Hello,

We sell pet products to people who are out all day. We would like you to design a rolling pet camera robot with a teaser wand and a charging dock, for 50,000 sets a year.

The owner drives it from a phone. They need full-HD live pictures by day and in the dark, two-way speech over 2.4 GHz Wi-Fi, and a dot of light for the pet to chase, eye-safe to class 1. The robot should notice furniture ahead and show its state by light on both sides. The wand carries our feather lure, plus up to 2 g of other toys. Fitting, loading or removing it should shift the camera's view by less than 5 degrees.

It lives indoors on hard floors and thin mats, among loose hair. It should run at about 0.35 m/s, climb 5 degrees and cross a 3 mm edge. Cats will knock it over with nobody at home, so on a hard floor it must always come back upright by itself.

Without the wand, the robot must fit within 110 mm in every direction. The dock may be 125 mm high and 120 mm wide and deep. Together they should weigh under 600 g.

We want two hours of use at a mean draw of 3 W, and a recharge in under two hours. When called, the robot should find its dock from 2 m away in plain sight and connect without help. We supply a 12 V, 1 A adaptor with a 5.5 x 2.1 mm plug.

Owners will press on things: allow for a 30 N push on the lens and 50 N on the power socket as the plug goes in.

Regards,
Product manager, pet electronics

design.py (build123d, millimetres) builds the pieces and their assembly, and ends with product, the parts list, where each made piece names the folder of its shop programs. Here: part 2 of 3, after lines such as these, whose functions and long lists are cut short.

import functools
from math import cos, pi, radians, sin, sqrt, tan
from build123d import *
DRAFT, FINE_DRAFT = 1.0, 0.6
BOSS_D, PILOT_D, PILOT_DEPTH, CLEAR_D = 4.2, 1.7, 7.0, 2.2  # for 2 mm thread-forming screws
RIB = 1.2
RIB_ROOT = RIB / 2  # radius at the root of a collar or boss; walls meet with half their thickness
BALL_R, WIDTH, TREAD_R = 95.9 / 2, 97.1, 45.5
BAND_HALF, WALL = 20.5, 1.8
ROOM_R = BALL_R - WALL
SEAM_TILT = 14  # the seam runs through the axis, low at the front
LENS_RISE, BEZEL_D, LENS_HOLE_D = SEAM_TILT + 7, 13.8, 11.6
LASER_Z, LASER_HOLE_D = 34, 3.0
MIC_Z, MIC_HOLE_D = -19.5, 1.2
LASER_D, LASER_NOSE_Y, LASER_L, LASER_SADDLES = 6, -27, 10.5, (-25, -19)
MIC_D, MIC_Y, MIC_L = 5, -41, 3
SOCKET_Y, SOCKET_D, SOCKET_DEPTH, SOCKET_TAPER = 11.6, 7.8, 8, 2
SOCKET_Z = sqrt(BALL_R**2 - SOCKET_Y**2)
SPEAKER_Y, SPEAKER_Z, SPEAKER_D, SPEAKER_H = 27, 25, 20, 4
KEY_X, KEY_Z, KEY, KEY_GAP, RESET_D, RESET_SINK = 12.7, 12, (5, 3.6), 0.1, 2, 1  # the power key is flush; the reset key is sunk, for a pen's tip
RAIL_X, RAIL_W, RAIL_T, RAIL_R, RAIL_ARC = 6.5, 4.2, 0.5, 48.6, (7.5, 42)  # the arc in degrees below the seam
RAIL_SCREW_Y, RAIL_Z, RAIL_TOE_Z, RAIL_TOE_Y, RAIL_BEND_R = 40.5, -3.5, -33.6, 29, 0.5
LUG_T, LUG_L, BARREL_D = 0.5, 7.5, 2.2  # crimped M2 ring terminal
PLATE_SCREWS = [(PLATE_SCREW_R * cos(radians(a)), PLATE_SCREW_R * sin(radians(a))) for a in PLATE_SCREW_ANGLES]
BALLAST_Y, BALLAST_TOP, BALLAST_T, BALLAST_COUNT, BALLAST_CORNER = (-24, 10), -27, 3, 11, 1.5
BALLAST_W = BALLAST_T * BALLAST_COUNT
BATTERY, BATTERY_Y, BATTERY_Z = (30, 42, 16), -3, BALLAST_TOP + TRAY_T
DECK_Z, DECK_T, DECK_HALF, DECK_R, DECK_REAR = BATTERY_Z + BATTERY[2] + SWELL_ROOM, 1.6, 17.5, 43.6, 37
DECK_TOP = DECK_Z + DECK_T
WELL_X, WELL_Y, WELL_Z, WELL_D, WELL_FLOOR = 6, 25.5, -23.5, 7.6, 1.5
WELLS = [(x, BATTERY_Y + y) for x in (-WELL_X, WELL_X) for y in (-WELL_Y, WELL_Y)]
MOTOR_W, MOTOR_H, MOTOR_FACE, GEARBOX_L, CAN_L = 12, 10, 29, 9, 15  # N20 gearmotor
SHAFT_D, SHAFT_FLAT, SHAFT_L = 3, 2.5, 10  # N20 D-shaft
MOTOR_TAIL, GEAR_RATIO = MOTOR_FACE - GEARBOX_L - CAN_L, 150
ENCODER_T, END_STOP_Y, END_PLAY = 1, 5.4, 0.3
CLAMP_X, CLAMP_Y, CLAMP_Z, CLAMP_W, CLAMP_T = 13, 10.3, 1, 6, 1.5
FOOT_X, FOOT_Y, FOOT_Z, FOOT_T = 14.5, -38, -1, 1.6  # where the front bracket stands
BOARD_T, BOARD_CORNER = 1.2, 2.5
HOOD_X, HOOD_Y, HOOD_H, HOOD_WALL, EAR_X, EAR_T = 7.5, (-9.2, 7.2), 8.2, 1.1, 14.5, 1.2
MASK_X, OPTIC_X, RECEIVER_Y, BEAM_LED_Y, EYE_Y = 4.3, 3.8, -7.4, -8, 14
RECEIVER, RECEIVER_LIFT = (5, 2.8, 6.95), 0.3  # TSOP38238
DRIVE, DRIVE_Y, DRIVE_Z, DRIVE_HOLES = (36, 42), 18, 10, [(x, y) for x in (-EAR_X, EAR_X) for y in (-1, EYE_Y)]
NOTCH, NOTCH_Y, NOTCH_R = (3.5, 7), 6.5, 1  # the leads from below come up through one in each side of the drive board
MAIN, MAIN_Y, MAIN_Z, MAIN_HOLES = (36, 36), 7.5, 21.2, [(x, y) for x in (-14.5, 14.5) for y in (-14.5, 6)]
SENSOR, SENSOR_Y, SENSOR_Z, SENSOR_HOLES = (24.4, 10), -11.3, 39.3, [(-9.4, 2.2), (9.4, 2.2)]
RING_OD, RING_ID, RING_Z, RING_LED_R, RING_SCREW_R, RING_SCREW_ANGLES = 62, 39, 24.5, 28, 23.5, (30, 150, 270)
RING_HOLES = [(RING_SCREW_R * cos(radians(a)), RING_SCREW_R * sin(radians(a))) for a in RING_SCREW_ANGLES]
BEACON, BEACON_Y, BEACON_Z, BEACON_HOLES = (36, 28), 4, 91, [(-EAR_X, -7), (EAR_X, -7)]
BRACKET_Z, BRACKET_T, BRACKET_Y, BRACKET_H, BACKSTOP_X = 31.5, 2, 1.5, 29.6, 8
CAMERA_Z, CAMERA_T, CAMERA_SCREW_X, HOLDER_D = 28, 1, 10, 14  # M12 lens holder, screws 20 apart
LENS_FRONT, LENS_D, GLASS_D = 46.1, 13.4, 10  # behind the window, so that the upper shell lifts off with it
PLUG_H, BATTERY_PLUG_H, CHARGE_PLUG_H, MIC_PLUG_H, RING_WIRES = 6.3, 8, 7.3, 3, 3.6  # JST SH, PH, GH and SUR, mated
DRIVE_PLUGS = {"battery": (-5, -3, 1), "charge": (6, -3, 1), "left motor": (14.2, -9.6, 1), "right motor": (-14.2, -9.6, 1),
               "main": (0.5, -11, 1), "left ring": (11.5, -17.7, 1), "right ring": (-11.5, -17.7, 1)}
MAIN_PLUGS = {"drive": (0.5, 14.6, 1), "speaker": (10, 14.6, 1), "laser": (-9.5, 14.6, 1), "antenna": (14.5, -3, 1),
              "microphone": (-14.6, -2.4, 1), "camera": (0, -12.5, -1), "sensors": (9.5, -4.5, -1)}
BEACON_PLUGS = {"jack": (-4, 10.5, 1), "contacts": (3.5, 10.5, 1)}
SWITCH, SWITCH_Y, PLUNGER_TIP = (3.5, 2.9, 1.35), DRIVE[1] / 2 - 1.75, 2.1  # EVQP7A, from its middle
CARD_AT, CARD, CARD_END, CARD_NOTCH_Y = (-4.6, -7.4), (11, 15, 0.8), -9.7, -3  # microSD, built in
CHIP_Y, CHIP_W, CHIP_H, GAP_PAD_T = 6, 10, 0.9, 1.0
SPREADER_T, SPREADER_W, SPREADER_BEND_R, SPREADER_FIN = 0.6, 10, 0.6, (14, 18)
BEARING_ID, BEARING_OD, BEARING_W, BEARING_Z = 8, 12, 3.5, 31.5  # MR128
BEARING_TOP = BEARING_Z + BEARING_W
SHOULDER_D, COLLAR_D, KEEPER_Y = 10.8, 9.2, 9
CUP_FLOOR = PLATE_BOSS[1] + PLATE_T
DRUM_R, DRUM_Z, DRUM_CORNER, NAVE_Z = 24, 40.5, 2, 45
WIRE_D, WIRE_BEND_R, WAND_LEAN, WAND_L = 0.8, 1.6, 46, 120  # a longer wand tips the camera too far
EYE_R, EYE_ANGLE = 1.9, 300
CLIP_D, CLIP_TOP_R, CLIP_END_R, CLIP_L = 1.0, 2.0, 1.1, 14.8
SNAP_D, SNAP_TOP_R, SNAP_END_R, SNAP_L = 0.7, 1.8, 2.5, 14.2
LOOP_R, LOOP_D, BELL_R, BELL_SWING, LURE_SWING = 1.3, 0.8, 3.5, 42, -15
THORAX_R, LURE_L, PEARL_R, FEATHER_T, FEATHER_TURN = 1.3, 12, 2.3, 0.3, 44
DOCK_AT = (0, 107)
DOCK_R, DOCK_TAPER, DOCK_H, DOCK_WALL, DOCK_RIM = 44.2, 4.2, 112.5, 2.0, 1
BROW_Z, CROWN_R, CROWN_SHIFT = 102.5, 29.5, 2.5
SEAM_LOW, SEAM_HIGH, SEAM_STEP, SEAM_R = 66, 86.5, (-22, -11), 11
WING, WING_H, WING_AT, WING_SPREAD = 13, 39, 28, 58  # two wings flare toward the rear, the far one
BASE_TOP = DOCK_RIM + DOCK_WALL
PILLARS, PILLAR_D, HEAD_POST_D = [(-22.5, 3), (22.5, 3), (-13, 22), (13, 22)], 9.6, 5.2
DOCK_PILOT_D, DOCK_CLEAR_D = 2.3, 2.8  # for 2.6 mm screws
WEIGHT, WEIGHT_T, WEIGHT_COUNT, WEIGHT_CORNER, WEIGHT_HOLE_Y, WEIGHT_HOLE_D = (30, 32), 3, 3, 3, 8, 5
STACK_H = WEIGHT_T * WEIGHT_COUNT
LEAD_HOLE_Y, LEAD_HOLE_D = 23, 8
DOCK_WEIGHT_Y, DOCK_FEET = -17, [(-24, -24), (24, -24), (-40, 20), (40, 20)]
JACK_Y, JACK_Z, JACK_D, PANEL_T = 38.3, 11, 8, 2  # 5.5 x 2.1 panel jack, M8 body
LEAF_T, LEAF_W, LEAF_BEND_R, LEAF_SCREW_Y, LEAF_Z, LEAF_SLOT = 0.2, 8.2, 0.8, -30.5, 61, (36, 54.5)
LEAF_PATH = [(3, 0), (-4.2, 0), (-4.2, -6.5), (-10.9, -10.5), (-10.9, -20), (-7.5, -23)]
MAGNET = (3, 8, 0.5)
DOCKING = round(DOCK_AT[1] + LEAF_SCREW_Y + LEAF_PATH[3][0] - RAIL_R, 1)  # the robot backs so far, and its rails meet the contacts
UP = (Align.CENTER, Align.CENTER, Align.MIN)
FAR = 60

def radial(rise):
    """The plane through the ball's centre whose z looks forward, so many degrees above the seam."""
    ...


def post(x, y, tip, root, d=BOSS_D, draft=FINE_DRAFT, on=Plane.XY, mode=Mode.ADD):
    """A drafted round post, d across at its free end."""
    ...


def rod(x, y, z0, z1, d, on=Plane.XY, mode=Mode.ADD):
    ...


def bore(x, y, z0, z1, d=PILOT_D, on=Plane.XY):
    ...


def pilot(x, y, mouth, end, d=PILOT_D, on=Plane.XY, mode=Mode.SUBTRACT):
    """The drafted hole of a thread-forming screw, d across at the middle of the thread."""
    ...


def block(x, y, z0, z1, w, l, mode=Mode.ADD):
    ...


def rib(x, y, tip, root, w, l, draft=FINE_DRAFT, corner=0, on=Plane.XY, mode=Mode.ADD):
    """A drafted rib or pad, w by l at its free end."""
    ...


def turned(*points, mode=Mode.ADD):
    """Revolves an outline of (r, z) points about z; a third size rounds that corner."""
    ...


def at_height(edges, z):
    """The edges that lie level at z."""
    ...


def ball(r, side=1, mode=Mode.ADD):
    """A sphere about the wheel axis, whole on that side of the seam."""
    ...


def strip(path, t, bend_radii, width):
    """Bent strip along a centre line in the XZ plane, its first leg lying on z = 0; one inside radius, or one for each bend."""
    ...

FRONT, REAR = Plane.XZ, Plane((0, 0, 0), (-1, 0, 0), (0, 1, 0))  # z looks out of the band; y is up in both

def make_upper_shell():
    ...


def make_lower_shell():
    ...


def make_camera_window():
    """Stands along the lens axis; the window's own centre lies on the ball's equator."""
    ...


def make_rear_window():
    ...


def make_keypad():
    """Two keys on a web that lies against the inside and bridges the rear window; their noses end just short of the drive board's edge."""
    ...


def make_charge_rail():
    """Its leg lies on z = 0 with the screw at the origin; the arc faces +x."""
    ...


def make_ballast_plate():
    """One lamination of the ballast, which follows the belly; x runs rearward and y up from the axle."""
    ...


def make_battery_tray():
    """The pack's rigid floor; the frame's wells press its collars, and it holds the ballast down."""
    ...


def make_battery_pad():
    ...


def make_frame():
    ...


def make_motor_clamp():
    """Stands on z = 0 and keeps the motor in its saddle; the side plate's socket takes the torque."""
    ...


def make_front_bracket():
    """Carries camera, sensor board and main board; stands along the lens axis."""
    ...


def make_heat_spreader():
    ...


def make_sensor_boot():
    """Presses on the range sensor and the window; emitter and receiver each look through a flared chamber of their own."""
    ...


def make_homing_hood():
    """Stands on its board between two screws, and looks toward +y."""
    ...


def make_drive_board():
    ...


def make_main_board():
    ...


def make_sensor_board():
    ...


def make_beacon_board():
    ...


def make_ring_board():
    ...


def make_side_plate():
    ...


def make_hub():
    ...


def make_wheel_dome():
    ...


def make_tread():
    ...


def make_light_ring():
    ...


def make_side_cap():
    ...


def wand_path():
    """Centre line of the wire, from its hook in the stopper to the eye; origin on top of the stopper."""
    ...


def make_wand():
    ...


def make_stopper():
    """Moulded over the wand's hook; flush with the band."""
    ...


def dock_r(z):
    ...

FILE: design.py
def dock_outline(z, inset=0.0):
    """The tower's section: a circle, drawn out to two wings near the floor."""
    flare, points = WING * cos(min(z / WING_H, 1) * pi / 2) ** 2, []
    for a in range(-90, 270, 10):
        off = min(abs(a - WING_AT), abs(180 - a - WING_AT))
        r = dock_r(z) - inset + flare * cos(min(off / WING_SPREAD, 1) * pi / 2) ** 2
        points.append((-r * cos(radians(a)), r * sin(radians(a)), z))
    return Face(Wire([Edge.make_spline(points, periodic=True, parameters=list(range(len(points) + 1)))]))


@functools.cache
def dock_tower(inset=0.0):
    with BuildPart() as tower:
        loft([dock_outline(z, inset) for z in range(0, 97, 6)])
    return tower.part


def below_dock_seam(drop=0.0, mode=Mode.INTERSECT):
    """All that lies under the stepped seam between body and head."""
    low, high, shift = SEAM_LOW - drop, SEAM_HIGH - drop, 0.6 * drop
    with BuildSketch(Plane.YZ) as side:
        with BuildLine():
            step = FilletPolyline((-2 * FAR, low), (SEAM_STEP[0] + shift, low), (SEAM_STEP[1] + shift, high), (2 * FAR, high), radius=SEAM_R)
            Polyline((2 * FAR, high), (2 * FAR, -FAR), (-2 * FAR, -FAR), (-2 * FAR, low))
        make_face()
    extrude(side.sketch, 2 * FAR, both=True, mode=mode)


def leaf_slots(mode=Mode.SUBTRACT):
    for x in (-RAIL_X, RAIL_X):
        rib(x, sum(LEAF_SLOT) / 2, 34, FAR, LEAF_W + 0.8, LEAF_SLOT[1] - LEAF_SLOT[0], DRAFT, 1, FRONT, mode)


def leaf_pilots(mode=Mode.SUBTRACT):
    for x in (-RAIL_X, RAIL_X):
        pilot(x, LEAF_SCREW_Y, LEAF_Z, LEAF_Z + PILOT_DEPTH - 0.5, mode=mode)


def jack_arch(mode=Mode.SUBTRACT):
    with BuildSketch(REAR.offset(JACK_Y - 2)) as arch:
        with BuildLine():
            Polyline((-6.5, JACK_Z), (-7, -1), (7, -1), (6.5, JACK_Z))
            SagittaArc((-6.5, JACK_Z), (6.5, JACK_Z), 6.2)
        make_face()
    extrude(arch.sketch, 20, mode=mode)


def make_dock_body():
    with BuildPart() as room:
        add(dock_tower(DOCK_WALL + 0.1))
        below_dock_seam(DOCK_WALL)
        fillet(room.edges(Select.NEW), DOCK_WALL / 2)
        for x in (-RAIL_X, RAIL_X):
            post(x, LEAF_SCREW_Y, LEAF_Z, SEAM_LOW, mode=Mode.SUBTRACT)
    with BuildPart() as body:
        add(dock_tower())
        below_dock_seam()
        split(bisect_by=Plane.XY.offset(DOCK_RIM))
        # lips that locate the head
        for z, y, w in ((SEAM_LOW, -FAR, 24), (SEAM_HIGH, FAR, 56)):
            with BuildPart():
                r = dock_r(z) - DOCK_WALL - 0.1
                turned((r - 1.4, z), (r, z), (r - 0.3, z + 1.5), (r - 1.3, z + 1.5))
                block(0, y, z, z + 2, w, 2 * FAR, Mode.INTERSECT)
        # posts of the beacon board, a rest under its sockets, and caps over the contacts' screws
        for x, y in BEACON_HOLES:
            post(x, BEACON_Y + y, BEACON_Z, SEAM_HIGH - 1)
        rib(0, BEACON_Y + BEACON[1] / 2 - 0.8, BEACON_Z, SEAM_HIGH, 16, RIB)
        for x in (-RAIL_X, RAIL_X):
            post(x, LEAF_SCREW_Y, LEAF_Z + PILOT_DEPTH + 1, SEAM_LOW)
        add(room.part, mode=Mode.SUBTRACT)
        for x, y in BEACON_HOLES:
            pilot(x, BEACON_Y + y, BEACON_Z, SEAM_HIGH - DOCK_WALL)
        for x, y in PILLARS:
            bore(x, y, SEAM_HIGH - DOCK_WALL, SEAM_HIGH, DOCK_CLEAR_D)
        leaf_pilots()
        bore(0, LEAD_HOLE_Y, SEAM_HIGH - DOCK_WALL, SEAM_HIGH, LEAD_HOLE_D)
        leaf_slots()
        jack_arch()
    return body.part


@functools.cache
def head_skin(inset=0.0):
    brow, low = BROW_Z - 0.3 * inset, SEAM_LOW - 5
    with BuildPart() as skin:
        post(0, 0, brow, low, 2 * (dock_r(brow) - inset), DOCK_TAPER)
        with BuildSketch(Plane.XY.offset(brow)):
            Circle(dock_r(brow) - inset)
        with BuildSketch(Plane.XY.offset(DOCK_H - inset)):
            with Locations((0, CROWN_SHIFT)):
                Circle(CROWN_R - 0.5 * inset)
        loft(ruled=True)
    return skin.part


def make_dock_head():
    ceiling = DOCK_H - DOCK_WALL
    with BuildPart() as head:
        add(head_skin())
        fillet(head.edges().group_by(Axis.Z)[-1], 1.2)
        add(head_skin(DOCK_WALL), mode=Mode.SUBTRACT)
        fillet(head.edges(Select.LAST).filter_by_position(Axis.Z, BROW_Z - DOCK_WALL, ceiling).filter_by(GeomType.CIRCLE), DOCK_WALL / 2)
        below_dock_seam(mode=Mode.SUBTRACT)
        for x, y in PILLARS:
            post(x, y, SEAM_HIGH, DOCK_H - 1, HEAD_POST_D)
            fillet(at_height(head.edges(Select.NEW), ceiling), RIB_ROOT)
            pilot(x, y, SEAM_HIGH, ceiling - 2.5, DOCK_PILOT_D)
    return head.part


PILLAR_TOP = SEAM_HIGH - DOCK_WALL


def pillar_bores(mode=Mode.SUBTRACT):
    for x, y in PILLARS:
        post(x, y, PILLAR_TOP - DOCK_WALL, DOCK_RIM, PILLAR_D - 3.1, DRAFT, mode=mode)


def make_dock_base():
    with BuildPart() as base:
        extrude(dock_outline(BASE_TOP, DOCK_WALL + 0.35), DOCK_WALL, dir=(0, 0, -1))
        for x, y in PILLARS:
            post(x, y, PILLAR_TOP, BASE_TOP, PILLAR_D, DRAFT)
            fillet(at_height(base.edges(Select.LAST), BASE_TOP), DOCK_WALL / 2)
            bore(x, y, PILLAR_TOP - DOCK_WALL, PILLAR_TOP, DOCK_CLEAR_D)
        pillar_bores()
        fillet(at_height(base.edges(), PILLAR_TOP - DOCK_WALL).filter_by(lambda edge: edge.radius > DOCK_CLEAR_D), RIB_ROOT)
        for y in (-WEIGHT_HOLE_Y, WEIGHT_HOLE_Y):
            post(0, DOCK_WEIGHT_Y + y, BASE_TOP + STACK_H - 0.1, BASE_TOP, BOSS_D + 0.2)
            pilot(0, DOCK_WEIGHT_Y + y, BASE_TOP + STACK_H, BASE_TOP)
        # forked panel for the jack, with gussets that stay below the spanner
        rib(0, JACK_Y - PANEL_T / 2, JACK_Z + 7, BASE_TOP, 18, PANEL_T - 0.15)
        fillet(at_height(base.edges(Select.LAST), BASE_TOP), PANEL_T / 2)
        for x in (-8.3, 8.3):
            rib(x, JACK_Y - PANEL_T - 3.5, BASE_TOP + 4.5, BASE_TOP, RIB, 8)
        rod(0, JACK_Z, JACK_Y - 3, JACK_Y + 1, JACK_D + 0.1, REAR, Mode.SUBTRACT)
        rib(0, JACK_Y - 1, JACK_Z, JACK_Z + 8, JACK_D + 0.1, 4, DRAFT, mode=Mode.SUBTRACT)
    return base.part


def make_weight_plate():
    with BuildPart() as plate:
        with BuildSketch():
            RectangleRounded(*WEIGHT, WEIGHT_CORNER)
            with GridLocations(0, 2 * WEIGHT_HOLE_Y, 1, 2):
                Circle(WEIGHT_HOLE_D / 2, mode=Mode.SUBTRACT)
        extrude(amount=WEIGHT_T)
    return plate.part


def make_dock_contact():
    """Its foot lies on z = 0 with the screw at the origin; the nose points to -x."""
    with BuildPart() as leaf:
        strip(LEAF_PATH, LEAF_T, LEAF_BEND_R, LEAF_W)
        bore(0, 0, 0, LEAF_T, CLEAR_D)
    return leaf.part


# ---- Bought parts
def pan_screw(d, length, washer_d=0):
    """Thread-forming pan head screw with a cross recess."""
    with BuildPart() as screw:
        turned((0, -length), (0.1 * d, -length), (d / 2, 0.8 * d - length), (d / 2, 0), (0.95 * d, 0), (0.95 * d, 0.48 * d), (0.65 * d, 0.83 * d), (0, 0.83 * d))
        if washer_d:
            rod(0, 0, 0, 0.5, washer_d)
        for size in ((d, d / 4), (d / 4, d)):
            block(0, 0, 0.35 * d, d, *size, Mode.SUBTRACT)
    return screw.part


def make_screw():
    return pan_screw(2, 6)


def make_washer_head_screw():
    return pan_screw(2, 5, 7)


def make_dock_screw():
    return pan_screw(2.6, 10)


def make_gearmotor():
    gears = MOTOR_FACE - GEARBOX_L
    with BuildPart() as case:
        rod(0, 0, MOTOR_TAIL, gears, MOTOR_W)
        block(0, 0, 0, FAR, 2 * MOTOR_W, MOTOR_H, Mode.INTERSECT)
        # three plates on two pillars, with the gear stacks between them
        for z in (gears, gears + 4, MOTOR_FACE - 1):
            block(0, 0, z, z + 1, MOTOR_W, MOTOR_H)
        for way in (-1, 1):
            rod(way * 4.6, way * 3.6, gears, MOTOR_FACE, 2)
            rod(way * 2.6, -way * 1.6, gears, MOTOR_FACE, 6)
        rod(0, 0, gears, MOTOR_FACE + 0.7, 4)
        bore(0, 0, MOTOR_FACE - 4, FAR, SHAFT_D + 0.06)
        bore(0, 0, 0, MOTOR_FACE - 4, 1.06)
    return case.part


def make_gearmotor_shaft():
    with BuildPart() as shaft:
        rod(0, 0, MOTOR_FACE - 3.9, MOTOR_FACE + SHAFT_L, SHAFT_D)
        chamfer(shaft.edges().sort_by(Axis.Z)[-1], 0.3)
        block(0, SHAFT_FLAT, MOTOR_FACE + 2, FAR, 2 * SHAFT_D, SHAFT_D, Mode.SUBTRACT)
    return shaft.part


def make_gearmotor_rotor():
    """The armature's shaft with the encoder's magnet disc on its tail."""
    with BuildPart() as rotor:
        rod(0, 0, 0.8, MOTOR_FACE - 4.1, 1)
        rod(0, 0, 0.8, 2.6, 7.6)
    return rotor.part


def make_encoder():
    with BuildPart() as encoder:
        block(4, 0, MOTOR_TAIL - ENCODER_T, MOTOR_TAIL, MOTOR_W + 8, MOTOR_H)
        bore(0, 0, 0, FAR, 2)
        for x, y in ((0, 3.2), (3.2, 0)):
            block(x, y, MOTOR_TAIL - 2, MOTOR_TAIL - ENCODER_T, 2.4, 2.4)
        block(11.5, 0, MOTOR_TAIL, MOTOR_TAIL + 2.9, 4.3, 8)
    return encoder.part


def make_bearing_inner():
    with BuildPart() as ring:
        rod(0, 0, 0, BEARING_W, 9.4)
        bore(0, 0, 0, BEARING_W, BEARING_ID)
    return ring.part


def make_bearing_outer():
    with BuildPart() as ring:
        rod(0, 0, 0, BEARING_W, BEARING_OD)
        bore(0, 0, 0, BEARING_W, SHOULDER_D)
        rod(0, 0, 0.3, BEARING_W - 0.3, SHOULDER_D)
        bore(0, 0, 0, BEARING_W, 9.5)
    return ring.part


def make_battery():
    with BuildPart() as pack:
        Box(*BATTERY, align=UP)
        fillet(pack.edges().filter_by(Axis.Y), 2)
    return pack.part


def make_camera():
    with BuildPart() as camera:
        block(0, 0, CAMERA_Z - CAMERA_T, CAMERA_Z, 24, 18)
        block(0, -6.5, CAMERA_Z - CAMERA_T - 1.2, CAMERA_Z - CAMERA_T, 10, 3.5)
        block(0, 0, CAMERA_Z, BRACKET_Z - 0.5, 15, 15)
        block(0, 9.5, CAMERA_Z, BRACKET_Z - 0.5, 11, 5)  # the coil that swings the infrared-cut filter
        turned((0, CAMERA_Z), (HOLDER_D / 2, CAMERA_Z), (HOLDER_D / 2, 37.5), (6, 37.5), (6, 43), (LENS_D / 2, 43), (LENS_D / 2, LENS_FRONT),
               (GLASS_D / 2 + 0.4, LENS_FRONT), (GLASS_D / 2, LENS_FRONT - 0.6), (GLASS_D / 2, LENS_FRONT - 2), (0, LENS_FRONT - 2))
        for x in (-CAMERA_SCREW_X, CAMERA_SCREW_X):
            bore(x, 0, 0, FAR, CLEAR_D)
    return camera.part


def make_lens():
    with BuildPart() as lens:
        with BuildSketch(Plane.XZ):
            with BuildLine():
                Polyline((0, LENS_FRONT), (0, LENS_FRONT - 2), (GLASS_D / 2, LENS_FRONT - 2), (GLASS_D / 2, LENS_FRONT - 1))
                TangentArc((0, LENS_FRONT), (GLASS_D / 2, LENS_FRONT - 1), tangent=(1, 0))
            make_face()
        revolve(axis=Axis.Z)
    return lens.part


def make_processor():
    with BuildPart() as chip:
        Box(CHIP_W, CHIP_W, CHIP_H, align=UP)
    return chip.part


def make_gap_pad():
    with BuildPart() as pad:
        Box(CHIP_W, CHIP_W, GAP_PAD_T, align=UP)
    return pad.part


def make_card_socket():
    with BuildPart() as socket:
        Box(CARD[0] + 1, 11.4, 1.4, align=UP)
        block(0, -0.35, 0.3, 0.35 + CARD[2], CARD[0] + 0.1, 11.4, Mode.SUBTRACT)
        block(CARD[0] / 2, CARD_NOTCH_Y, 0.3, 0.35 + CARD[2], 0.7, 1.1)  # detent
    return socket.part


def make_memory_card():
    with BuildPart() as card:
        block(0, CARD_END + CARD[1] / 2, 0.3, 0.3 + CARD[2], *CARD[:2])
        block(CARD[0] / 2, CARD_NOTCH_Y, 0, FAR, 1.4, 1.2, Mode.SUBTRACT)
    return card.part


def make_laser():
    with BuildPart() as laser:
        rod(0, 0, -LASER_L, 0, LASER_D)
        bore(0, 0, -1, 0, 2.5)
    return laser.part


def make_speaker():
    with BuildPart() as speaker:
        turned((0, -0.8), (SPEAKER_D / 2 - 1.5, -0.8), (SPEAKER_D / 2 - 1.5, 0), (SPEAKER_D / 2, 0), (SPEAKER_D / 2, -2.4), (6, -2.4), (6, -SPEAKER_H), (0, -SPEAKER_H))
    return speaker.part


def make_microphone():
    with BuildPart() as boot:
        rod(0, 0, -MIC_L, 0, MIC_D)
        bore(0, 0, -0.8, 0, 1.6)
    return boot.part


def make_antenna():
    with BuildPart() as foil:
        block(0, -5, 0, FAR, 26, 12)
        ball(ROOM_R - 0.02, mode=Mode.INTERSECT)
        ball(ROOM_R - 0.3, mode=Mode.SUBTRACT)
    return foil.part


def make_receiver():
    """Stands on its middle pin and looks toward +y."""
    with BuildPart() as receiver:
        block(0, 0, RECEIVER_LIFT, RECEIVER_LIFT + RECEIVER[2], *RECEIVER[:2])
        with Locations((0, RECEIVER[1] / 2, RECEIVER_LIFT + RECEIVER[2] - 2.8)):
            Sphere(1.9, arc_size3=180)
        with GridLocations(2.54, 0, 3, 1):
            block(0, 0, 0, RECEIVER_LIFT + 1, 0.6, 0.4)
    return receiver.part


def make_switch():
    """Side-push tact switch about the middle of its pads; its plunger points to +y."""
    with BuildPart() as switch:
        Box(*SWITCH, align=UP)
        block(0, PLUNGER_TIP / 2, 0.25, SWITCH[2], 1.7, PLUNGER_TIP)
    return switch.part


def make_ring_terminal():
    """Its eye lies on z = 0; the lead leaves the crimped barrel along +y."""
    with BuildPart() as lug:
        rod(0, 0, 0, LUG_T, 4.2)
        block(0, LUG_L / 2, 0, LUG_T, 1.6, LUG_L)
        rod(0, BARREL_D / 2 + 0.1, LUG_L - 4, LUG_L, BARREL_D, REAR)
        bore(0, 0, 0, LUG_T, CLEAR_D)
    return lug.part


def make_jack():
    with BuildPart() as jack:
        turned((0, -13), (3.25, -13), (3.25, -8), (JACK_D / 2, -8), (JACK_D / 2, 0), (5, 0), (5, 2), (2.85, 2), (2.85, -7), (1, -7), (1, 0), (0, 0))
    return jack.part


def make_jack_nut():
    with BuildPart() as nut:
        with BuildSketch():
            RegularPolygon(6.5, 6, major_radius=False)
            Circle(JACK_D / 2, mode=Mode.SUBTRACT)
        extrude(amount=4)
    return nut.part


def make_magnet():
    with BuildPart() as magnet:
        Box(*MAGNET, align=UP)
        chamfer(magnet.edges(), 0.15)
    return magnet.part


def make_foot():
    with BuildPart() as foot:
        rod(0, 0, 0, DOCK_RIM, 10)
    return foot.part


def wire_loop(d, top_r, end_r, length):
    """A closed pear-shaped link in the XZ plane, hanging from the origin."""
    slope = (top_r - end_r) / (length - top_r - end_r)
    with BuildLine(Plane.XZ) as line:
        top, end = [(r * sqrt(1 - slope**2), z - r * slope) for r, z in ((top_r, -top_r), (end_r, end_r - length))]
        ThreePointArc((-top[0], top[1]), (0, 0), top)
        Line(top, end)
        ThreePointArc(end, (0, -length), (-end[0], end[1]))
        Line((-end[0], end[1]), (-top[0], top[1]))
    path = line.wire()
    with BuildSketch(Plane(path @ 0, z_dir=path % 0)) as section:
        Circle(d / 2)
    sweep(section.sketch, path)


def make_clip():
    with BuildPart() as clip:
        wire_loop(CLIP_D, CLIP_TOP_R, CLIP_END_R, CLIP_L)
    return clip.part


def make_snap():
    with BuildPart() as snap:
        wire_loop(SNAP_D, SNAP_TOP_R, SNAP_END_R, SNAP_L)
    return snap.part


def make_snap_sleeve():
    """The sheet-metal keeper between the snap's legs."""
    with BuildPart() as sleeve:
        with BuildSketch(Plane.XZ):
            with Locations((0, -5.3)):
                Trapezoid(2 * SNAP_TOP_R + 0.75, 5, 86)
            with Locations((0, -1.2), (0, -9.6)):
                Circle(2.2, mode=Mode.SUBTRACT)
        extrude(amount=SNAP_D / 2 + 0.1, both=True)
        add(make_snap(), mode=Mode.SUBTRACT)
    return sleeve.part


def make_bell():
    """Hangs from the middle of its eye, which lies in the XZ plane."""
    with BuildPart() as bell:
        Torus(LOOP_R, LOOP_D / 2, rotation=(90, 0, 0))
        with Locations((0, 0, -LOOP_R - BELL_R + 0.1)):
            Sphere(BELL_R, rotation=(0, 90, 0))
        block(0, 0, -LOOP_R - 1.5 * BELL_R, -FAR, 2 * BELL_R, 0.7, Mode.SUBTRACT)
    return bell.part


def make_lure_body():
    with BuildPart() as body:
        Torus(LOOP_R, LOOP_D / 2, rotation=(90, 0, 0))
        turned((0, -LOOP_R + 0.1), (0.6, -LOOP_R + 0.1), (THORAX_R, -2), (THORAX_R, -LURE_L + 1), (0.9, -LURE_L), (0, -LURE_L))
    return body.part


def make_lure_pearl():
    with BuildPart() as pearl:
        Sphere(PEARL_R)
        block(0, 0, PEARL_R - 0.2, FAR, FAR, FAR, Mode.SUBTRACT)
    return pearl.part


def make_lure_wings():
    """Two wing feathers and a tail feather: length, width and the way each points."""
    with BuildPart() as wings:
        with BuildSketch(Plane.XZ):
            for length, width, way in ((20.5, 6, 202), (20.5, 6.4, 259), (27.5, 2.8, 266)):
                with PolarLocations(length / 2 - 0.6, 1, way):
                    Ellipse(length / 2, width / 2)
        extrude(amount=FEATHER_T)
    return wings.part


def make_lure_hackle():
    with BuildPart() as hackle:
        with BuildSketch(Plane.XZ):
            Circle(1.4)
            for length, way in ((13.5, 172), (13.5, 160), (13, 140), (5, 120), (6, 305), (6, 285)):
                with PolarLocations(0, 1, way):
                    Polygon((0, -0.7), (length, -0.12), (length, 0.12), (0, 0.7), align=None)
        extrude(amount=FEATHER_T)
    return hackle.part

# ---- Where the groups stand
BAND = Pos(0, 0, TREAD_R) * Rot(SEAM_TILT, 0, 0)
EYE = BAND * radial(LENS_RISE).location
SIDES = [BAND * Plane.YZ.location, BAND * Rot(0, 0, 180) * Plane.YZ.location]  # left, right
MOTORS = [SIDES[0], SIDES[1] * Rot(0, 0, 180)]  # both encoder plugs face the rear
DRIVE_AT = BAND * Pos(0, DRIVE_Y, DRIVE_Z)
MAIN_AT = EYE * Pos(0, MAIN_Y, MAIN_Z) * Rot(0, 180, 0)
SENSOR_AT = EYE * Pos(0, SENSOR_Y, SENSOR_Z)
WAND_AT = BAND * Pos(0, SOCKET_Y, SOCKET_Z)
DOCK = Pos(*DOCK_AT, 0)
BEACON_AT = DOCK * Pos(0, BEACON_Y, BEACON_Z)
FLIP, ABOUT = Rot(180, 0, 0), Rot(0, 0, 180)
HOODS = [DRIVE_AT * Pos(0, EYE_Y, BOARD_T), BEACON_AT * Pos(0, BEACON_HOLES[0][1], BOARD_T) * ABOUT]

if __name__ == "__main__":
    eye = (WAND_AT * Pos(wand_path()[1])).position
    clip_at = Pos(eye) * Pos(0, 0, (WIRE_D + CLIP_D) / 2 + 0.02 - EYE_R)
    snap_at = clip_at * Pos(0, 0, (CLIP_D + SNAP_D) / 2 + 0.02 - CLIP_L)
    on_snap = lambda swing: snap_at * Pos(0, 0, SNAP_END_R - SNAP_L) * Rot(swing, 0, 0) * Pos(0, 0, (SNAP_D + LOOP_D) / 2 + 0.03 - SNAP_END_R - LOOP_R)
    lure_at = Pos(on_snap(LURE_SWING).position)
    wings_at = lure_at * Rot(0, 0, FEATHER_TURN) * Pos(-0.3, -THORAX_R, -2.8)

    screw, washer_head, dock_screw, weight = make_screw(), make_washer_head_screw(), make_dock_screw(), make_weight_plate()
    rail, receiver, clamp, switch = make_charge_rail(), make_receiver(), make_motor_clamp(), make_switch()
    ballast, hood, terminal = make_ballast_plate(), make_homing_hood(), make_ring_terminal()
    motor, shaft, rotor, encoder = make_gearmotor(), make_gearmotor_shaft(), make_gearmotor_rotor(), make_encoder()
    plate, inner, outer, ring_board = make_side_plate(), make_bearing_inner(), make_bearing_outer(), make_ring_board()
    hub, dome, tread, light_ring, cap = make_hub(), make_wheel_dome(), make_tread(), make_light_ring(), make_side_cap()
    contact, magnet, foot = make_dock_contact(), make_magnet(), make_foot()
    contacts_at = [DOCK * Pos(x, LEAF_SCREW_Y, LEAF_Z - LEAF_T) * Rot(0, 0, 90) for x in (-RAIL_X, RAIL_X)]
    rails_at = [BAND * Pos(x, RAIL_SCREW_Y, RAIL_Z) for x in (-RAIL_X, RAIL_X)]
    dock_terminals_at = [DOCK * Pos(x, LEAF_SCREW_Y, LEAF_Z - LEAF_T) * Rot(0, 180, 0) for x in (-RAIL_X, RAIL_X)]

    assembly = Compound(children=[
        BAND * make_lower_shell(),  # Lower shell-1
        BAND * make_upper_shell(),  # Upper shell-1
        EYE * make_camera_window(),  # Camera window-1
        BAND * make_rear_window(),  # Rear window-1
        *[at * Rot(0, 0, 90) * rail for at in rails_at],  # Charge rail
        *[at * Pos(0, 0, RAIL_T) * ABOUT * terminal for at in rails_at],  # Ring terminal
        BAND * FRONT.location * Pos(0, MIC_Z, -MIC_Y) * make_microphone(),  # Microphone-1
        *[BAND * Plane.YZ.location * Pos(0, 0, k * BALLAST_T - BALLAST_W / 2) * ballast for k in range(BALLAST_COUNT)],  # Ballast plate
        BAND * make_battery_tray(),  # Battery tray-1
        BAND * Pos(0, BATTERY_Y, BATTERY_Z + BATTERY[2]) * make_battery_pad(),  # Battery pad-1
        BAND * Pos(0, BATTERY_Y, BATTERY_Z) * make_battery(),  # Battery-1
        BAND * make_frame(),  # Frame-1
        *[BAND * Pos(x, y, WELL_Z + WELL_FLOOR) * screw for x, y in WELLS],  # Screw
        *[at * motor for at in MOTORS],  # Gearmotor
        *[at * shaft for at in MOTORS],  # Gearmotor shaft
        *[at * rotor for at in MOTORS],  # Gearmotor rotor
        *[at * encoder for at in MOTORS],  # Encoder
        *[BAND * Pos(x, 0, CLAMP_Z) * clamp for x in (CLAMP_X, -CLAMP_X)],  # Motor clamp
        *[BAND * Pos(x, y, CLAMP_Z + CLAMP_T) * screw for x in (CLAMP_X, -CLAMP_X) for y in (-CLAMP_Y, CLAMP_Y)],  # Screw
        DRIVE_AT * make_drive_board(),  # Drive board-1
        *[DRIVE_AT * Pos(x, SWITCH_Y, BOARD_T) * switch for x in (-KEY_X, KEY_X)],  # Tact switch
        *[HOODS[0] * Pos(x, RECEIVER_Y, 0) * receiver for x in (-OPTIC_X, OPTIC_X)],  # Docking receiver
        *[at * hood for at in HOODS],  # Homing hood
        *[DRIVE_AT * Pos(x, y, BOARD_T + EAR_T * (y == EYE_Y)) * screw for x, y in DRIVE_HOLES],  # Screw
        EYE * make_front_bracket(),  # Front bracket-1
        EYE * make_camera(),  # Camera-1
        EYE * make_lens(),  # Lens-1
        *[EYE * Pos(x, 0, CAMERA_Z - CAMERA_T) * FLIP * screw for x in (-CAMERA_SCREW_X, CAMERA_SCREW_X)],  # Screw
        SENSOR_AT * make_sensor_board(),  # Sensor board-1
        *[SENSOR_AT * Pos(x, y, BOARD_T) * screw for x, y in SENSOR_HOLES],  # Screw
        EYE * make_sensor_boot(),  # Sensor boot-1
        MAIN_AT * make_main_board(),  # Main board-1
        MAIN_AT * Pos(0, CHIP_Y, BOARD_T) * make_processor(),  # Processor-1
        MAIN_AT * Pos(*CARD_AT, BOARD_T) * make_card_socket(),  # Card socket-1
        MAIN_AT * Pos(*CARD_AT, BOARD_T) * make_memory_card(),  # Memory card-1
        MAIN_AT * Pos(0, CHIP_Y, BOARD_T + CHIP_H) * make_gap_pad(),  # Gap pad-1
        MAIN_AT * Pos(0, CHIP_Y, BOARD_T) * make_heat_spreader(),  # Heat spreader-1
        *[MAIN_AT * Pos(x, y, BOARD_T + SPREADER_T * (y == CHIP_Y)) * screw for x, y in MAIN_HOLES],  # Screw
        *[BAND * Pos(x, FOOT_Y, FOOT_Z + FOOT_T) * screw for x in (-FOOT_X, FOOT_X)],  # Screw
        BAND * FRONT.location * Pos(0, LASER_Z, -LASER_NOSE_Y) * make_laser(),  # Laser-1
        BAND * Pos(0, SPEAKER_Y, SPEAKER_Z) * make_speaker(),  # Speaker-1
        BAND * make_antenna(),  # Antenna-1
        BAND * make_keypad(),  # Keypad-1
        *[at * plate for at in SIDES],  # Side plate
        *[at * Pos(x, y, CUP_FLOOR) * screw for at in SIDES for x, y in PLATE_SCREWS],  # Screw
        *[at * Pos(0, 0, BEARING_Z) * outer for at in SIDES],  # Bearing outer ring
        *[at * Pos(0, 0, BEARING_Z) * inner for at in SIDES],  # Bearing inner ring
        *[at * Pos(0, y, BEARING_TOP) * washer_head for at in SIDES for y in (-KEEPER_Y, KEEPER_Y)],  # Washer head screw
        *[at * Pos(0, 0, RING_Z) * ring_board for at in SIDES],  # Ring board
        *[at * Pos(x, y, RING_Z + BOARD_T) * screw for at in SIDES for x, y in RING_HOLES],  # Screw
        *[at * hub for at in MOTORS],  # Hub
        *[at * dome for at in MOTORS],  # Wheel dome
        *[at * Pos(0, 0, NAVE_Z) * washer_head for at in MOTORS],  # Washer head screw
        *[at * tread for at in MOTORS],  # Tread
        *[at * light_ring for at in MOTORS],  # Light ring
        *[at * cap for at in MOTORS],  # Side cap
        WAND_AT * make_stopper(),  # Stopper-1
        WAND_AT * make_wand(),  # Wand-1
        clip_at * make_clip(),  # Clip-1
        snap_at * Rot(0, 0, 90) * make_snap(),  # Snap-1
        snap_at * Rot(0, 0, 90) * make_snap_sleeve(),  # Snap sleeve-1
        on_snap(BELL_SWING) * make_bell(),  # Bell-1
        lure_at * make_lure_body(),  # Lure body-1
        lure_at * Rot(0, 0, FEATHER_TURN) * Pos(0.5, PEARL_R - THORAX_R + 0.05, 0.2 - LURE_L - PEARL_R) * make_lure_pearl(),  # Lure pearl-1
        wings_at * make_lure_wings(),  # Lure wings-1
        wings_at * Pos(0, -FEATHER_T, 0.8) * make_lure_hackle(),  # Lure hackle-1
        DOCK * make_dock_base(),  # Dock base-1
        DOCK * make_dock_body(),  # Dock body-1
        DOCK * make_dock_head(),  # Dock head-1
        *[DOCK * Pos(0, DOCK_WEIGHT_Y, BASE_TOP + k * WEIGHT_T) * weight for k in range(WEIGHT_COUNT)],  # Weight plate
        *[DOCK * Pos(0, DOCK_WEIGHT_Y + y, BASE_TOP + STACK_H) * washer_head for y in (-WEIGHT_HOLE_Y, WEIGHT_HOLE_Y)],  # Washer head screw
        DOCK * REAR.location * Pos(0, JACK_Z, JACK_Y) * make_jack(),  # Jack-1
        DOCK * REAR.location * Pos(0, JACK_Z, JACK_Y - PANEL_T - 4) * make_jack_nut(),  # Jack nut-1
        *[at * contact for at in contacts_at],  # Dock contact
        *[at * Pos(LEAF_PATH[3][0] + LEAF_T / 2, 0, TREAD_R - LEAF_Z + LEAF_T) * Rot(0, 90, 0) * magnet for at in contacts_at],  # Magnet
        *[at * terminal for at in dock_terminals_at],  # Ring terminal
        *[at * Pos(0, 0, LUG_T) * screw for at in dock_terminals_at],  # Screw
        BEACON_AT * make_beacon_board(),  # Beacon board-1
        *[BEACON_AT * Pos(x, y, BOARD_T + EAR_T) * screw for x, y in BEACON_HOLES],  # Screw
        *[at * Pos(0, 0, RAIL_T + LUG_T) * screw for at in rails_at],  # Screw
        *[DOCK * Pos(x, y, PILLAR_TOP - DOCK_WALL) * FLIP * dock_screw for x, y in PILLARS],  # Dock screw
        *[DOCK * Pos(x, y, 0) * foot for x, y in DOCK_FEET],  # Foot
    ])

    def spot(frame, *point):
        return list((frame * Pos(*point)).position)

    def way(frame, *direction):
        return list(Vector(spot(frame, *direction)) - frame.position)

    def copies(name, first, last):
        return [f"{name}-{k}" for k in range(first, last + 1)]

    def put(names, frame, direction, travel):
        return {"put": [names] if isinstance(names, str) else names, "from": way(frame, *direction), "travel": travel}

    def via(frame, point, direction):
        return ["dock" if frame in (DOCK, BEACON_AT) else "band", spot(frame, *point), way(frame, *direction)]

    def plug(frame, socket, going=1, height=PLUG_H, x=0):
        """A lead's end in an upright socket, x beside its middle; going is 1 where it leaves and -1 where it arrives."""
        middle, y, face = socket
        return via(frame, (middle + x, y, BOARD_T + height if face > 0 else -height), (0, 0, face * going))

    def lead(d, colour, *through):
        return {"d": d, "finish": f"{colour} plastic", "through": list(through)}

    def moulded(folder, material, finish):
        return {"folder": folder, "material": material, "finish": finish}

    def circuit(folder, mask):
        return {"folder": folder, "material": "FR4", "finish": f"{mask} plastic"}

    def bought(name, finish, material, grams):
        return {"bought": name, "finish": finish, "material": material, "grams": grams}

    WHITE, BLACK, GREY = "#f6f6f6 plastic", "#0b0b0d plastic", "#d9dadc plastic"
    GEARMOTOR = "N20 gear motor 6 V 0.25 A with 150:1 spur gearbox and Hall encoder"
    CAMERA = "camera module 1920 x 1080 with M12 lens, 107 deg, and switched IR-cut filter"
    BEARING, LURE = "ball bearing MR128ZZ 8x12x3.5", "feather butterfly lure with bell and snap"
    X, Y, Z, NY, NZ = (1, 0, 0), (0, 1, 0), (0, 0, 1), (0, -1, 0), (0, 0, -1)
    HANDS = (("left", 1, 1), ("right", 2, -1))
    AXLE = [0, 0, TREAD_R]
    WAY_X, WAY_Y = (DRIVE[0] - NOTCH[0]) / 2, DRIVE_Y + NOTCH_Y
    LURE_COPIES = ["Snap-1", "Snap sleeve-1", "Bell-1", "Lure body-1", "Lure pearl-1", "Lure wings-1", "Lure hackle-1"]
    DOCK_COPIES = ["Dock base-1", "Dock body-1", "Dock head-1", "Jack-1", "Jack nut-1", "Beacon board-1", "Homing hood-2", *copies("Weight plate", 1, 3),
                   *copies("Ring terminal", 3, 4), *copies("Washer head screw", 7, 8), *copies("Dock contact", 1, 2), *copies("Magnet", 1, 2), *copies("Screw", 37, 40),
                   *copies("Dock screw", 1, 4), *copies("Foot", 1, 4)]

    def side_steps(hand, n):
        at = SIDES[n - 1]
        return [
            {"group": f"{hand} side", "steps": [
                {"put": [f"Side plate-{n}"]},
                put([f"Bearing outer ring-{n}", f"Bearing inner ring-{n}"], at, Z, 10),
                put(copies("Washer head screw", 2 * n - 1, 2 * n), at, Z, 12),
                put(f"Hub-{n}", at, NZ, 30),
                put(f"Ring board-{n}", at, Z, 25),
                put(copies("Screw", 28 + 3 * n, 30 + 3 * n), at, Z, 25)]},
            put(f"@{hand} side", at, Z, 30),
            put(copies("Screw", 19 + 4 * n, 22 + 4 * n), at, Z, 32),
            {"group": f"{hand} wheel", "steps": [{"put": [f"Wheel dome-{n}"]}, put(f"Tread-{n}", at, NZ, 10)]},
            put(f"@{hand} wheel", at, Z, 30),
            put(f"Washer head screw-{4 + n}", at, Z, 12),
            put(f"Light ring-{n}", at, Z, 15),
            put(f"Side cap-{n}", at, Z, 15)]

    product = {
        "name": "Rolling pet camera robot with teaser wand and charging dock",
        "yearly": 50000,
        "pieces": {
            "Upper shell": moulded("upper_shell", "ABS", WHITE),
            "Lower shell": moulded("lower_shell", "ABS", WHITE),
            "Camera window": moulded("camera_window", "PC", BLACK),
            "Rear window": moulded("rear_window", "PC", BLACK),
            "Keypad": moulded("keypad", "silicone", "#c9cbce rubber"),
            "Frame": moulded("frame", "PC-ABS", "#4a4d52 plastic"),
            "Motor clamp": moulded("motor_clamp", "ABS", WHITE),
            "Front bracket": moulded("front_bracket", "PC-ABS", BLACK),
            "Battery tray": moulded("battery_tray", "ABS", BLACK),
            "Homing hood": moulded("homing_hood", "ABS", BLACK),
            "Sensor boot": moulded("sensor_boot", "silicone", "black rubber"),
            "Side plate": moulded("side_plate", "PC-ABS", GREY),
            "Hub": moulded("hub", "PA6-GF30", "#2b2b2d plastic"),
            "Wheel dome": moulded("wheel_dome", "ABS", WHITE),
            "Tread": moulded("tread", "TPE", "#ededed rubber"),
            "Light ring": moulded("light_ring", "PC", "#aeb6d2 plastic"),
            "Side cap": moulded("side_cap", "ABS", "#ebebed plastic"),
            "Stopper": moulded("stopper", "TPE", "#f2f2f2 rubber"),
            "Dock body": moulded("dock_body", "ABS", "#e4e4e4 plastic"),
            "Dock head": moulded("dock_head", "PC", BLACK),
            "Dock base": moulded("dock_base", "ABS", "#e4e4e4 plastic"),
            "Weight plate": {"folder": "weight_plate", "material": "steel DC01", "finish": "zinc steel"},
            "Battery pad": {"folder": "battery_pad", "material": "foam", "finish": "black foam"},
            "Heat spreader": {"folder": "heat_spreader", "material": "aluminium 5052-H32", "finish": "aluminium"},
            "Ballast plate": {"folder": "ballast_plate", "material": "steel DC01", "finish": "zinc steel"},
            "Charge rail": {"folder": "charge_rail", "material": "steel DC01", "finish": "nickel"},
            "Dock contact": {"folder": "dock_contact", "material": "phosphor bronze", "finish": "nickel", "flexible": True},
            "Wand": {"folder": "wand", "material": "stainless spring steel 301", "finish": "stainless steel"},
            "Drive board": circuit("drive_board", "green"),
            "Main board": circuit("main_board", "black"),
            "Sensor board": circuit("sensor_board", "black"),
            "Ring board": circuit("ring_board", "white"),
            "Beacon board": circuit("beacon_board", "green"),
            "Screw": {"bought": "TAPPING 2x6"},
            "Dock screw": {"bought": "TAPPING 2.6x10"},
            "Washer head screw": {**bought("thread-forming screw 2 x 5 with 7 mm washer head", "zinc steel", "steel", 0.3),
                                  "threads": [{"male": True, "d": 2, "pitch": -0.9, "from": [0, 0, 0], "to": [0, 0, -5]}]},
            "Gearmotor": bought(GEARMOTOR, "brass", "steel", 9.3),
            "Gearmotor shaft": bought(GEARMOTOR, "steel", "steel", 0.6),
            "Gearmotor rotor": bought(GEARMOTOR, "blackened steel", "steel", 0.6),
            "Encoder": bought(GEARMOTOR, "green plastic", "FR4", 0.8),
            "Bearing outer ring": bought(BEARING, "steel", "bearing steel 100Cr6", 0.7),
            "Bearing inner ring": bought(BEARING, "steel", "bearing steel 100Cr6", 0.4),
            "Battery": bought("lithium battery pack 2S 7.4 V 900 mAh, 16 x 30 x 42 at most, with protection and balancing circuit and 100k thermistor", "#2f6fc4 plastic", "PVC", 47),
            "Camera": bought(CAMERA, "#1a1a1c plastic", "PC", 5),
            "Lens": bought(CAMERA, "#12333f plastic", "glass", 0.4),
            "Processor": bought("vision processor 1.2 TOPS with 128 MB, QFN-88, 0.9 W", BLACK, "epoxy", 0.3),
            "Card socket": bought("microSD socket, push-pull", "steel", "PA6", 0.2),
            "Memory card": bought("microSD card 32 GB", BLACK, "epoxy", 0.25),
            "Gap pad": bought("thermal pad 10 x 10 x 1", "#8fb4d9 rubber", "silicone", 0.3),
            "Laser": bought("red dot laser module 6 mm, 3 V, class 1", "brass", "brass", 1.2),
            "Speaker": bought("speaker 20 mm 8 ohm 1 W", "blackened steel", "steel", 2.6),
            "Microphone": bought("electret microphone 4 mm -33 dB in rubber boot", "black rubber", "rubber", 0.2),
            "Antenna": bought("self-adhesive flexible antenna 2.4 GHz", BLACK, "PET", 0.2),
            "Docking receiver": bought("infrared receiver TSOP38238, 38 kHz 3.3 V", "#231a33 plastic", "epoxy", 0.2),
            "Tact switch": bought("side-push tact switch EVQP7A, 12 V 50 mA, 2.2 N", "steel", "PA6", 0.1),
            "Ring terminal": bought("crimp ring terminal M2, tinned", "nickel", "brass", 0.15),
            "Jack": {"bought": "JACK 5.5x2.1"},
            "Jack nut": {"bought": "ISO4035 M8x1"},
            "Magnet": bought("neodymium block magnet N45 8 x 3 x 0.5", "nickel", "steel", 0.1),
            "Foot": bought("self-adhesive rubber pad 10 x 1", "grey rubber", "rubber", 0.1),
            "Clip": bought("fishing link clip, 1 mm wire", "stainless steel", "stainless steel 304", 0.2),
            "Snap": bought(LURE, "stainless steel", "stainless steel 304", 0.1),
            "Snap sleeve": bought(LURE, "blackened steel", "stainless steel 304", 0.05),
            "Bell": bought(LURE, "#9c1a12 paint", "brass", 0.3),
            "Lure body": bought(LURE, "#4f8a1e paint", "PP", 0.1),
            "Lure pearl": bought(LURE, "#f1efe8 plastic", "ABS", 0.05),
            "Lure wings": bought(LURE, "#cdbd9c paint", "feather", 0.03),
            "Lure hackle": bought(LURE, "#cf9a4a paint", "feather", 0.02),
        },
        "bodies": {
            "band": ["Lower shell-1"],
            **{f"{hand} wheel": [f"{name}-{n}" for name in ("Wheel dome", "Tread", "Light ring", "Side cap", "Hub", "Bearing inner ring", "Gearmotor shaft")]
               + [f"Washer head screw-{4 + n}"] for hand, n, _ in HANDS},
            **{f"{hand} rotor": [f"Gearmotor rotor-{n}"] for hand, n, _ in HANDS},
            "clip": ["Clip-1"],
            "lure": LURE_COPIES,
            "dock": DOCK_COPIES,
        },
        # Antenna, battery pad, gap pad, sensor boot and feet stick by their own adhesive
        # Fence and tray hold the ballast; it stands in a bead of neutral silicone so that it can't rattle beside the microphone
        "joins": [
            ["Camera window-1", "Upper shell-1", "glue"], ["Rear window-1", "Upper shell-1", "glue"],
            ["Laser-1", "Upper shell-1", "glue"], ["Speaker-1", "Upper shell-1", "glue"], ["Antenna-1", "Upper shell-1", "glue"],
            ["Battery pad-1", "Battery-1", "glue"], ["Microphone-1", "Lower shell-1", "press"],
            ["Processor-1", "Main board-1", "solder"], ["Gap pad-1", "Processor-1", "glue"],
            ["Sensor boot-1", "Sensor board-1", "glue"], ["Card socket-1", "Main board-1", "solder"], ["Memory card-1", "Card socket-1", "snap"],
            ["Stopper-1", "Upper shell-1", "press"], ["Stopper-1", "Wand-1", "overmould"],
            *[join for n in (1, 2) for join in (
                [f"Docking receiver-{n}", "Drive board-1", "solder"],
                [f"Tact switch-{n}", "Drive board-1", "solder"], [f"Bearing outer ring-{n}", f"Side plate-{n}", "press"],
                [f"Side cap-{n}", f"Wheel dome-{n}", "snap"], [f"Charge rail-{n}", "Lower shell-1", "glue"], [f"Magnet-{n}", f"Dock contact-{n}", "glue"])],
            *[[name, "Lower shell-1", "glue"] for name in copies("Ballast plate", 1, BALLAST_COUNT)],
            *[[name, "Dock base-1", "glue"] for name in copies("Foot", 1, 4)],
        ],
        "joints": [
            *[{"name": f"{hand} {part}", "type": "hinge", "on": "band", "moves": f"{hand} {part}", "at": AXLE, "axis": X}
              for hand, _, _ in HANDS for part in ("wheel", "rotor")],
            {"name": "lure swing", "type": "hinge", "on": "band", "moves": "clip", "at": list(eye), "axis": X, "slack": True},
            {"name": "lure flutter", "type": "hinge", "on": "clip", "moves": "lure", "at": spot(clip_at, 0, 0, -CLIP_L), "axis": X, "slack": True},
            {"name": "dock distance", "type": "slide", "on": "band", "moves": "dock", "at": [*DOCK_AT, 0], "axis": Y, "range": [-DOCKING, 2500], "loose": True},
        ],
        "couples": [{"follows": f"{hand} rotor", "drive": f"{hand} wheel", "ratio": GEAR_RATIO,
                     "between": [f"Gearmotor rotor-{n}", f"Gearmotor shaft-{n}"], "unit": True} for hand, n, _ in HANDS],
        # 440 deg/s on a 91 mm tread is 350 mm/s
        "drives": [{"joint": f"{hand} wheel", "by": [f"Gearmotor-{n}", f"Gearmotor shaft-{n}"], "rated": 0.04, "peak": 0.15, "speed": 440}
                   for hand, n, _ in HANDS],
        "bends": [[f"Dock contact-{n}", f"Charge rail-{n}"] for n in (1, 2)],
        "rolls": {"along": NY, "wheels": [[f"{hand} wheel", f"Tread-{n}"] for hand, n, _ in HANDS]},
        "tools": [{"on": "Wand-1", "at": list(eye), "payload_kg": 0.002}],
        # Supply: 12 V 1 A at the dock's jack, switched by the beacon board onto the dock contacts, through the charge rails to the drive board,
        #   where a suppressor diode takes static off the bare rails.
        # Charger: 0.67 A to 8.4 V, so 1.7 hours; it feeds the pack alone, and stops at 0.07 A.
        # System rail: 11.6 V from the dock through a diode, or else 7.4 V from the pack, fused at 2 A, through a MOSFET that the dock
        #   turns off: the DRV8847 (2 A a bridge; a motor stalls at 0.7 A), the light rings and the step-down converter.
        # 3.3 V rail: 2 A, started by the power key or the dock and held on by the controller; switched off, the pack gives 30 uA.
        #   Controller, inertial sensor, encoders, docking receivers, and through a MOSFET the main board.
        # Each motor and its encoder: six-way lead to the drive board. Each ring board: two-way lead, switched by a MOSFET.
        # Camera with its filter coil, sensor board, laser, speaker, microphone, antenna: main board.
        # Stop: the power key, a stall or a lost link puts the bridges to sleep; there is no brake. Held on its side by a rug,
        #   the robot runs its lower wheel until it stands.
        # The drive board's sockets all face up; the upper shell's and the ring boards' leads are plugged through the band's open sides,
        #   and the ring leads let a side plate be held 45 away.
        # No lead fits a wrong socket of its board. Drive board: pack PH 3, charge rails GH 2, rings SH 2, motors SH 6, main board SH 7.
        #   Main board: microphone SUR 2, laser SH 3, speaker SH 4, sensor board SH 6, drive board SH 7. Beacon board: jack SH 2, contacts SH 3.
        "cables": [
            *[lead(1.2, colour, via(BAND, (1.3 * k - 12.4, BATTERY_Y + BATTERY[1] / 2, -14), Y), via(BAND, (1.3 * k - 14, WAY_Y + 1, DECK_Z), Z),
                   via(BAND, (-WAY_X, WAY_Y + 1.1 + 1.3 * k, DRIVE_Z), Z), via(BAND, (1.3 * k - 13.5, 19 + k, 24 - k), (0.6, -1, 0.3)),
                   plug(DRIVE_AT, DRIVE_PLUGS["battery"], -1, BATTERY_PLUG_H, 2 * k))
              for k, colour in ((-1, "red"), (0, "white"), (1, "black"))],
            *[lead(1.5, "#d8d8d8", via(BAND, (side * (MOTOR_TAIL + 1.5), 13.6, 0), Y), via(BAND, (side * 11, WAY_Y - 2.5, 1.5), (side, 0.2, 0.4)),
                   via(BAND, (side * WAY_X, WAY_Y - 2.2, DRIVE_Z), Z), via(BAND, (side * WAY_X, 15, 22.5), NY), plug(DRIVE_AT, DRIVE_PLUGS[f"{hand} motor"], -1))
              for hand, _, side in HANDS],
            *[lead(1.0, colour, via(at, (0, -LUG_L, RAIL_T + BARREL_D / 2 + 0.1), NY), via(BAND, (11 + k, WAY_Y + 2.2 - k, 2.5), (1, -0.2, 0.5)),
                   via(BAND, (WAY_X, WAY_Y + 1 - k, DRIVE_Z), Z), via(BAND, (12.5, 18.5 - k / 2, 22 - k), (-0.8, -1, 0.2)),
                   plug(DRIVE_AT, DRIVE_PLUGS["charge"], -1, CHARGE_PLUG_H, 0.6 * k)) for at, k, colour in zip(rails_at, (-1, 1), ("red", "black"))],
            *[lead(0.9, colour, via(SIDES[n - 1], (x, RING_SCREW_R, RING_Z), NZ), via(SIDES[n - 1], (0.7 * x, RING_SCREW_R, BAND_HALF - 3), NZ),
                   via(BAND, (side * 6, 5, 27 + x / 3), Y), via(BAND, (side * 11, 12.5, 30 + x / 3), (side, 0, 0)),
                   via(BAND, (side * 16, 5, 33 + x / 3), NY), via(BAND, (side * (13 + x / 3), -3, 28), NZ),
                   plug(DRIVE_AT, DRIVE_PLUGS[f"{hand} ring"], -1, x=side * x / 3.6))
              for hand, n, side in HANDS for x, colour in ((-RING_WIRES / 2, "red"), (RING_WIRES / 2, "blue"))],
            lead(1.8, "black", plug(MAIN_AT, MAIN_PLUGS["drive"]), via(BAND, (2.5, 2, 28), Z), via(BAND, (0, 7, 33.5), (-0.3, 1, 0)),
                 via(BAND, (-1.5, 11.5, 27), NZ), plug(DRIVE_AT, DRIVE_PLUGS["main"], -1)),
            lead(1.2, "red", plug(MAIN_AT, MAIN_PLUGS["speaker"]), via(BAND, (-8, 6, 21.5), Y), via(BAND, (-1, 13, 21.2), (0.6, 1, 0)),
                 via(BAND, (0, SPEAKER_Y - 6, SPEAKER_Z - 3.2), Y)),
            lead(1.0, "red", via(BAND, (0, LASER_NOSE_Y + LASER_L, LASER_Z), Y), via(BAND, (4, -3, 35), (0.4, 1, 0)),
                 via(BAND, (9, 3.5, 30), (0.2, 0, -1)), plug(MAIN_AT, MAIN_PLUGS["laser"], -1)),
            lead(0.8, "grey", via(BAND, (-10, -1, 44.7), (0, 1, -0.5)), via(BAND, (-15, 6, 37), NZ), via(BAND, (-17, -6, 19), (0, -0.5, -1)),
                 plug(MAIN_AT, MAIN_PLUGS["antenna"], -1, 1.3)),
            lead(0.3, "#c98a2b", via(EYE, (0, -8.2, CAMERA_Z - CAMERA_T - 0.7), NY), via(EYE, (0, -12.5, 24.3), NZ),
                 via(MAIN_AT, (0, MAIN_PLUGS["camera"][1] - 3, -1), Y)),
            *[lead(1.2, colour, plug(SENSOR_AT, (x, 0, -1)), via(EYE, (x - 4, SENSOR_Y - 0.5, 26.5), (-0.7, 0, -1)), via(EYE, (x - 9, -4, 23), Y),
                   via(MAIN_AT, (MAIN_PLUGS["sensors"][0] - x, MAIN_PLUGS["sensors"][1] - 2.5, -1.5), Y)) for x, colour in ((-1, "red"), (1, "black"))],
            lead(1.0, "black", via(BAND, (0, MIC_Y + MIC_L, MIC_Z), Y), via(BAND, (1, -35, -14), Z), via(BAND, (4, -35, DECK_Z), Z),
                 via(BAND, (8, -30, DECK_TOP + 1.2), Y), via(BAND, (10, -20, DECK_TOP + 1.2), Y), via(BAND, (8.5, -10, 2), (0, 0.6, 1)),
                 via(BAND, (10.5, -6, 8), (1, 0.2, 0.5)), plug(MAIN_AT, MAIN_PLUGS["microphone"], -1, MIC_PLUG_H)),
            lead(1.6, "red", via(DOCK, (0, JACK_Y - 13, JACK_Z), NY), via(DOCK, (-1.5, 19, 22), Z), via(DOCK, (-1.5, LEAD_HOLE_Y, SEAM_HIGH), Z),
                 via(DOCK, (-2.5, 19, 105), NY), plug(BEACON_AT, BEACON_PLUGS["jack"], -1)),
            *[lead(1.0, colour, ["dock", spot(at, 0, LUG_L, BARREL_D / 2 + 0.1), Y], via(DOCK, (1.5 + k / 2, LEAD_HOLE_Y, 76), Z),
                   via(DOCK, (1.5 + k / 2, LEAD_HOLE_Y, SEAM_HIGH), Z), via(DOCK, (3 + k / 2, 19, 105), NY),
                   plug(BEACON_AT, BEACON_PLUGS["contacts"], -1, x=k / 2)) for at, k, colour in zip(dock_terminals_at, (-1, 1), ("red", "black"))],
        ],
        "order": [
            {"put": ["Lower shell-1"]},
            put(copies("Charge rail", 1, 2), BAND, Y, 15),
            put("Microphone-1", BAND, Z, 30),
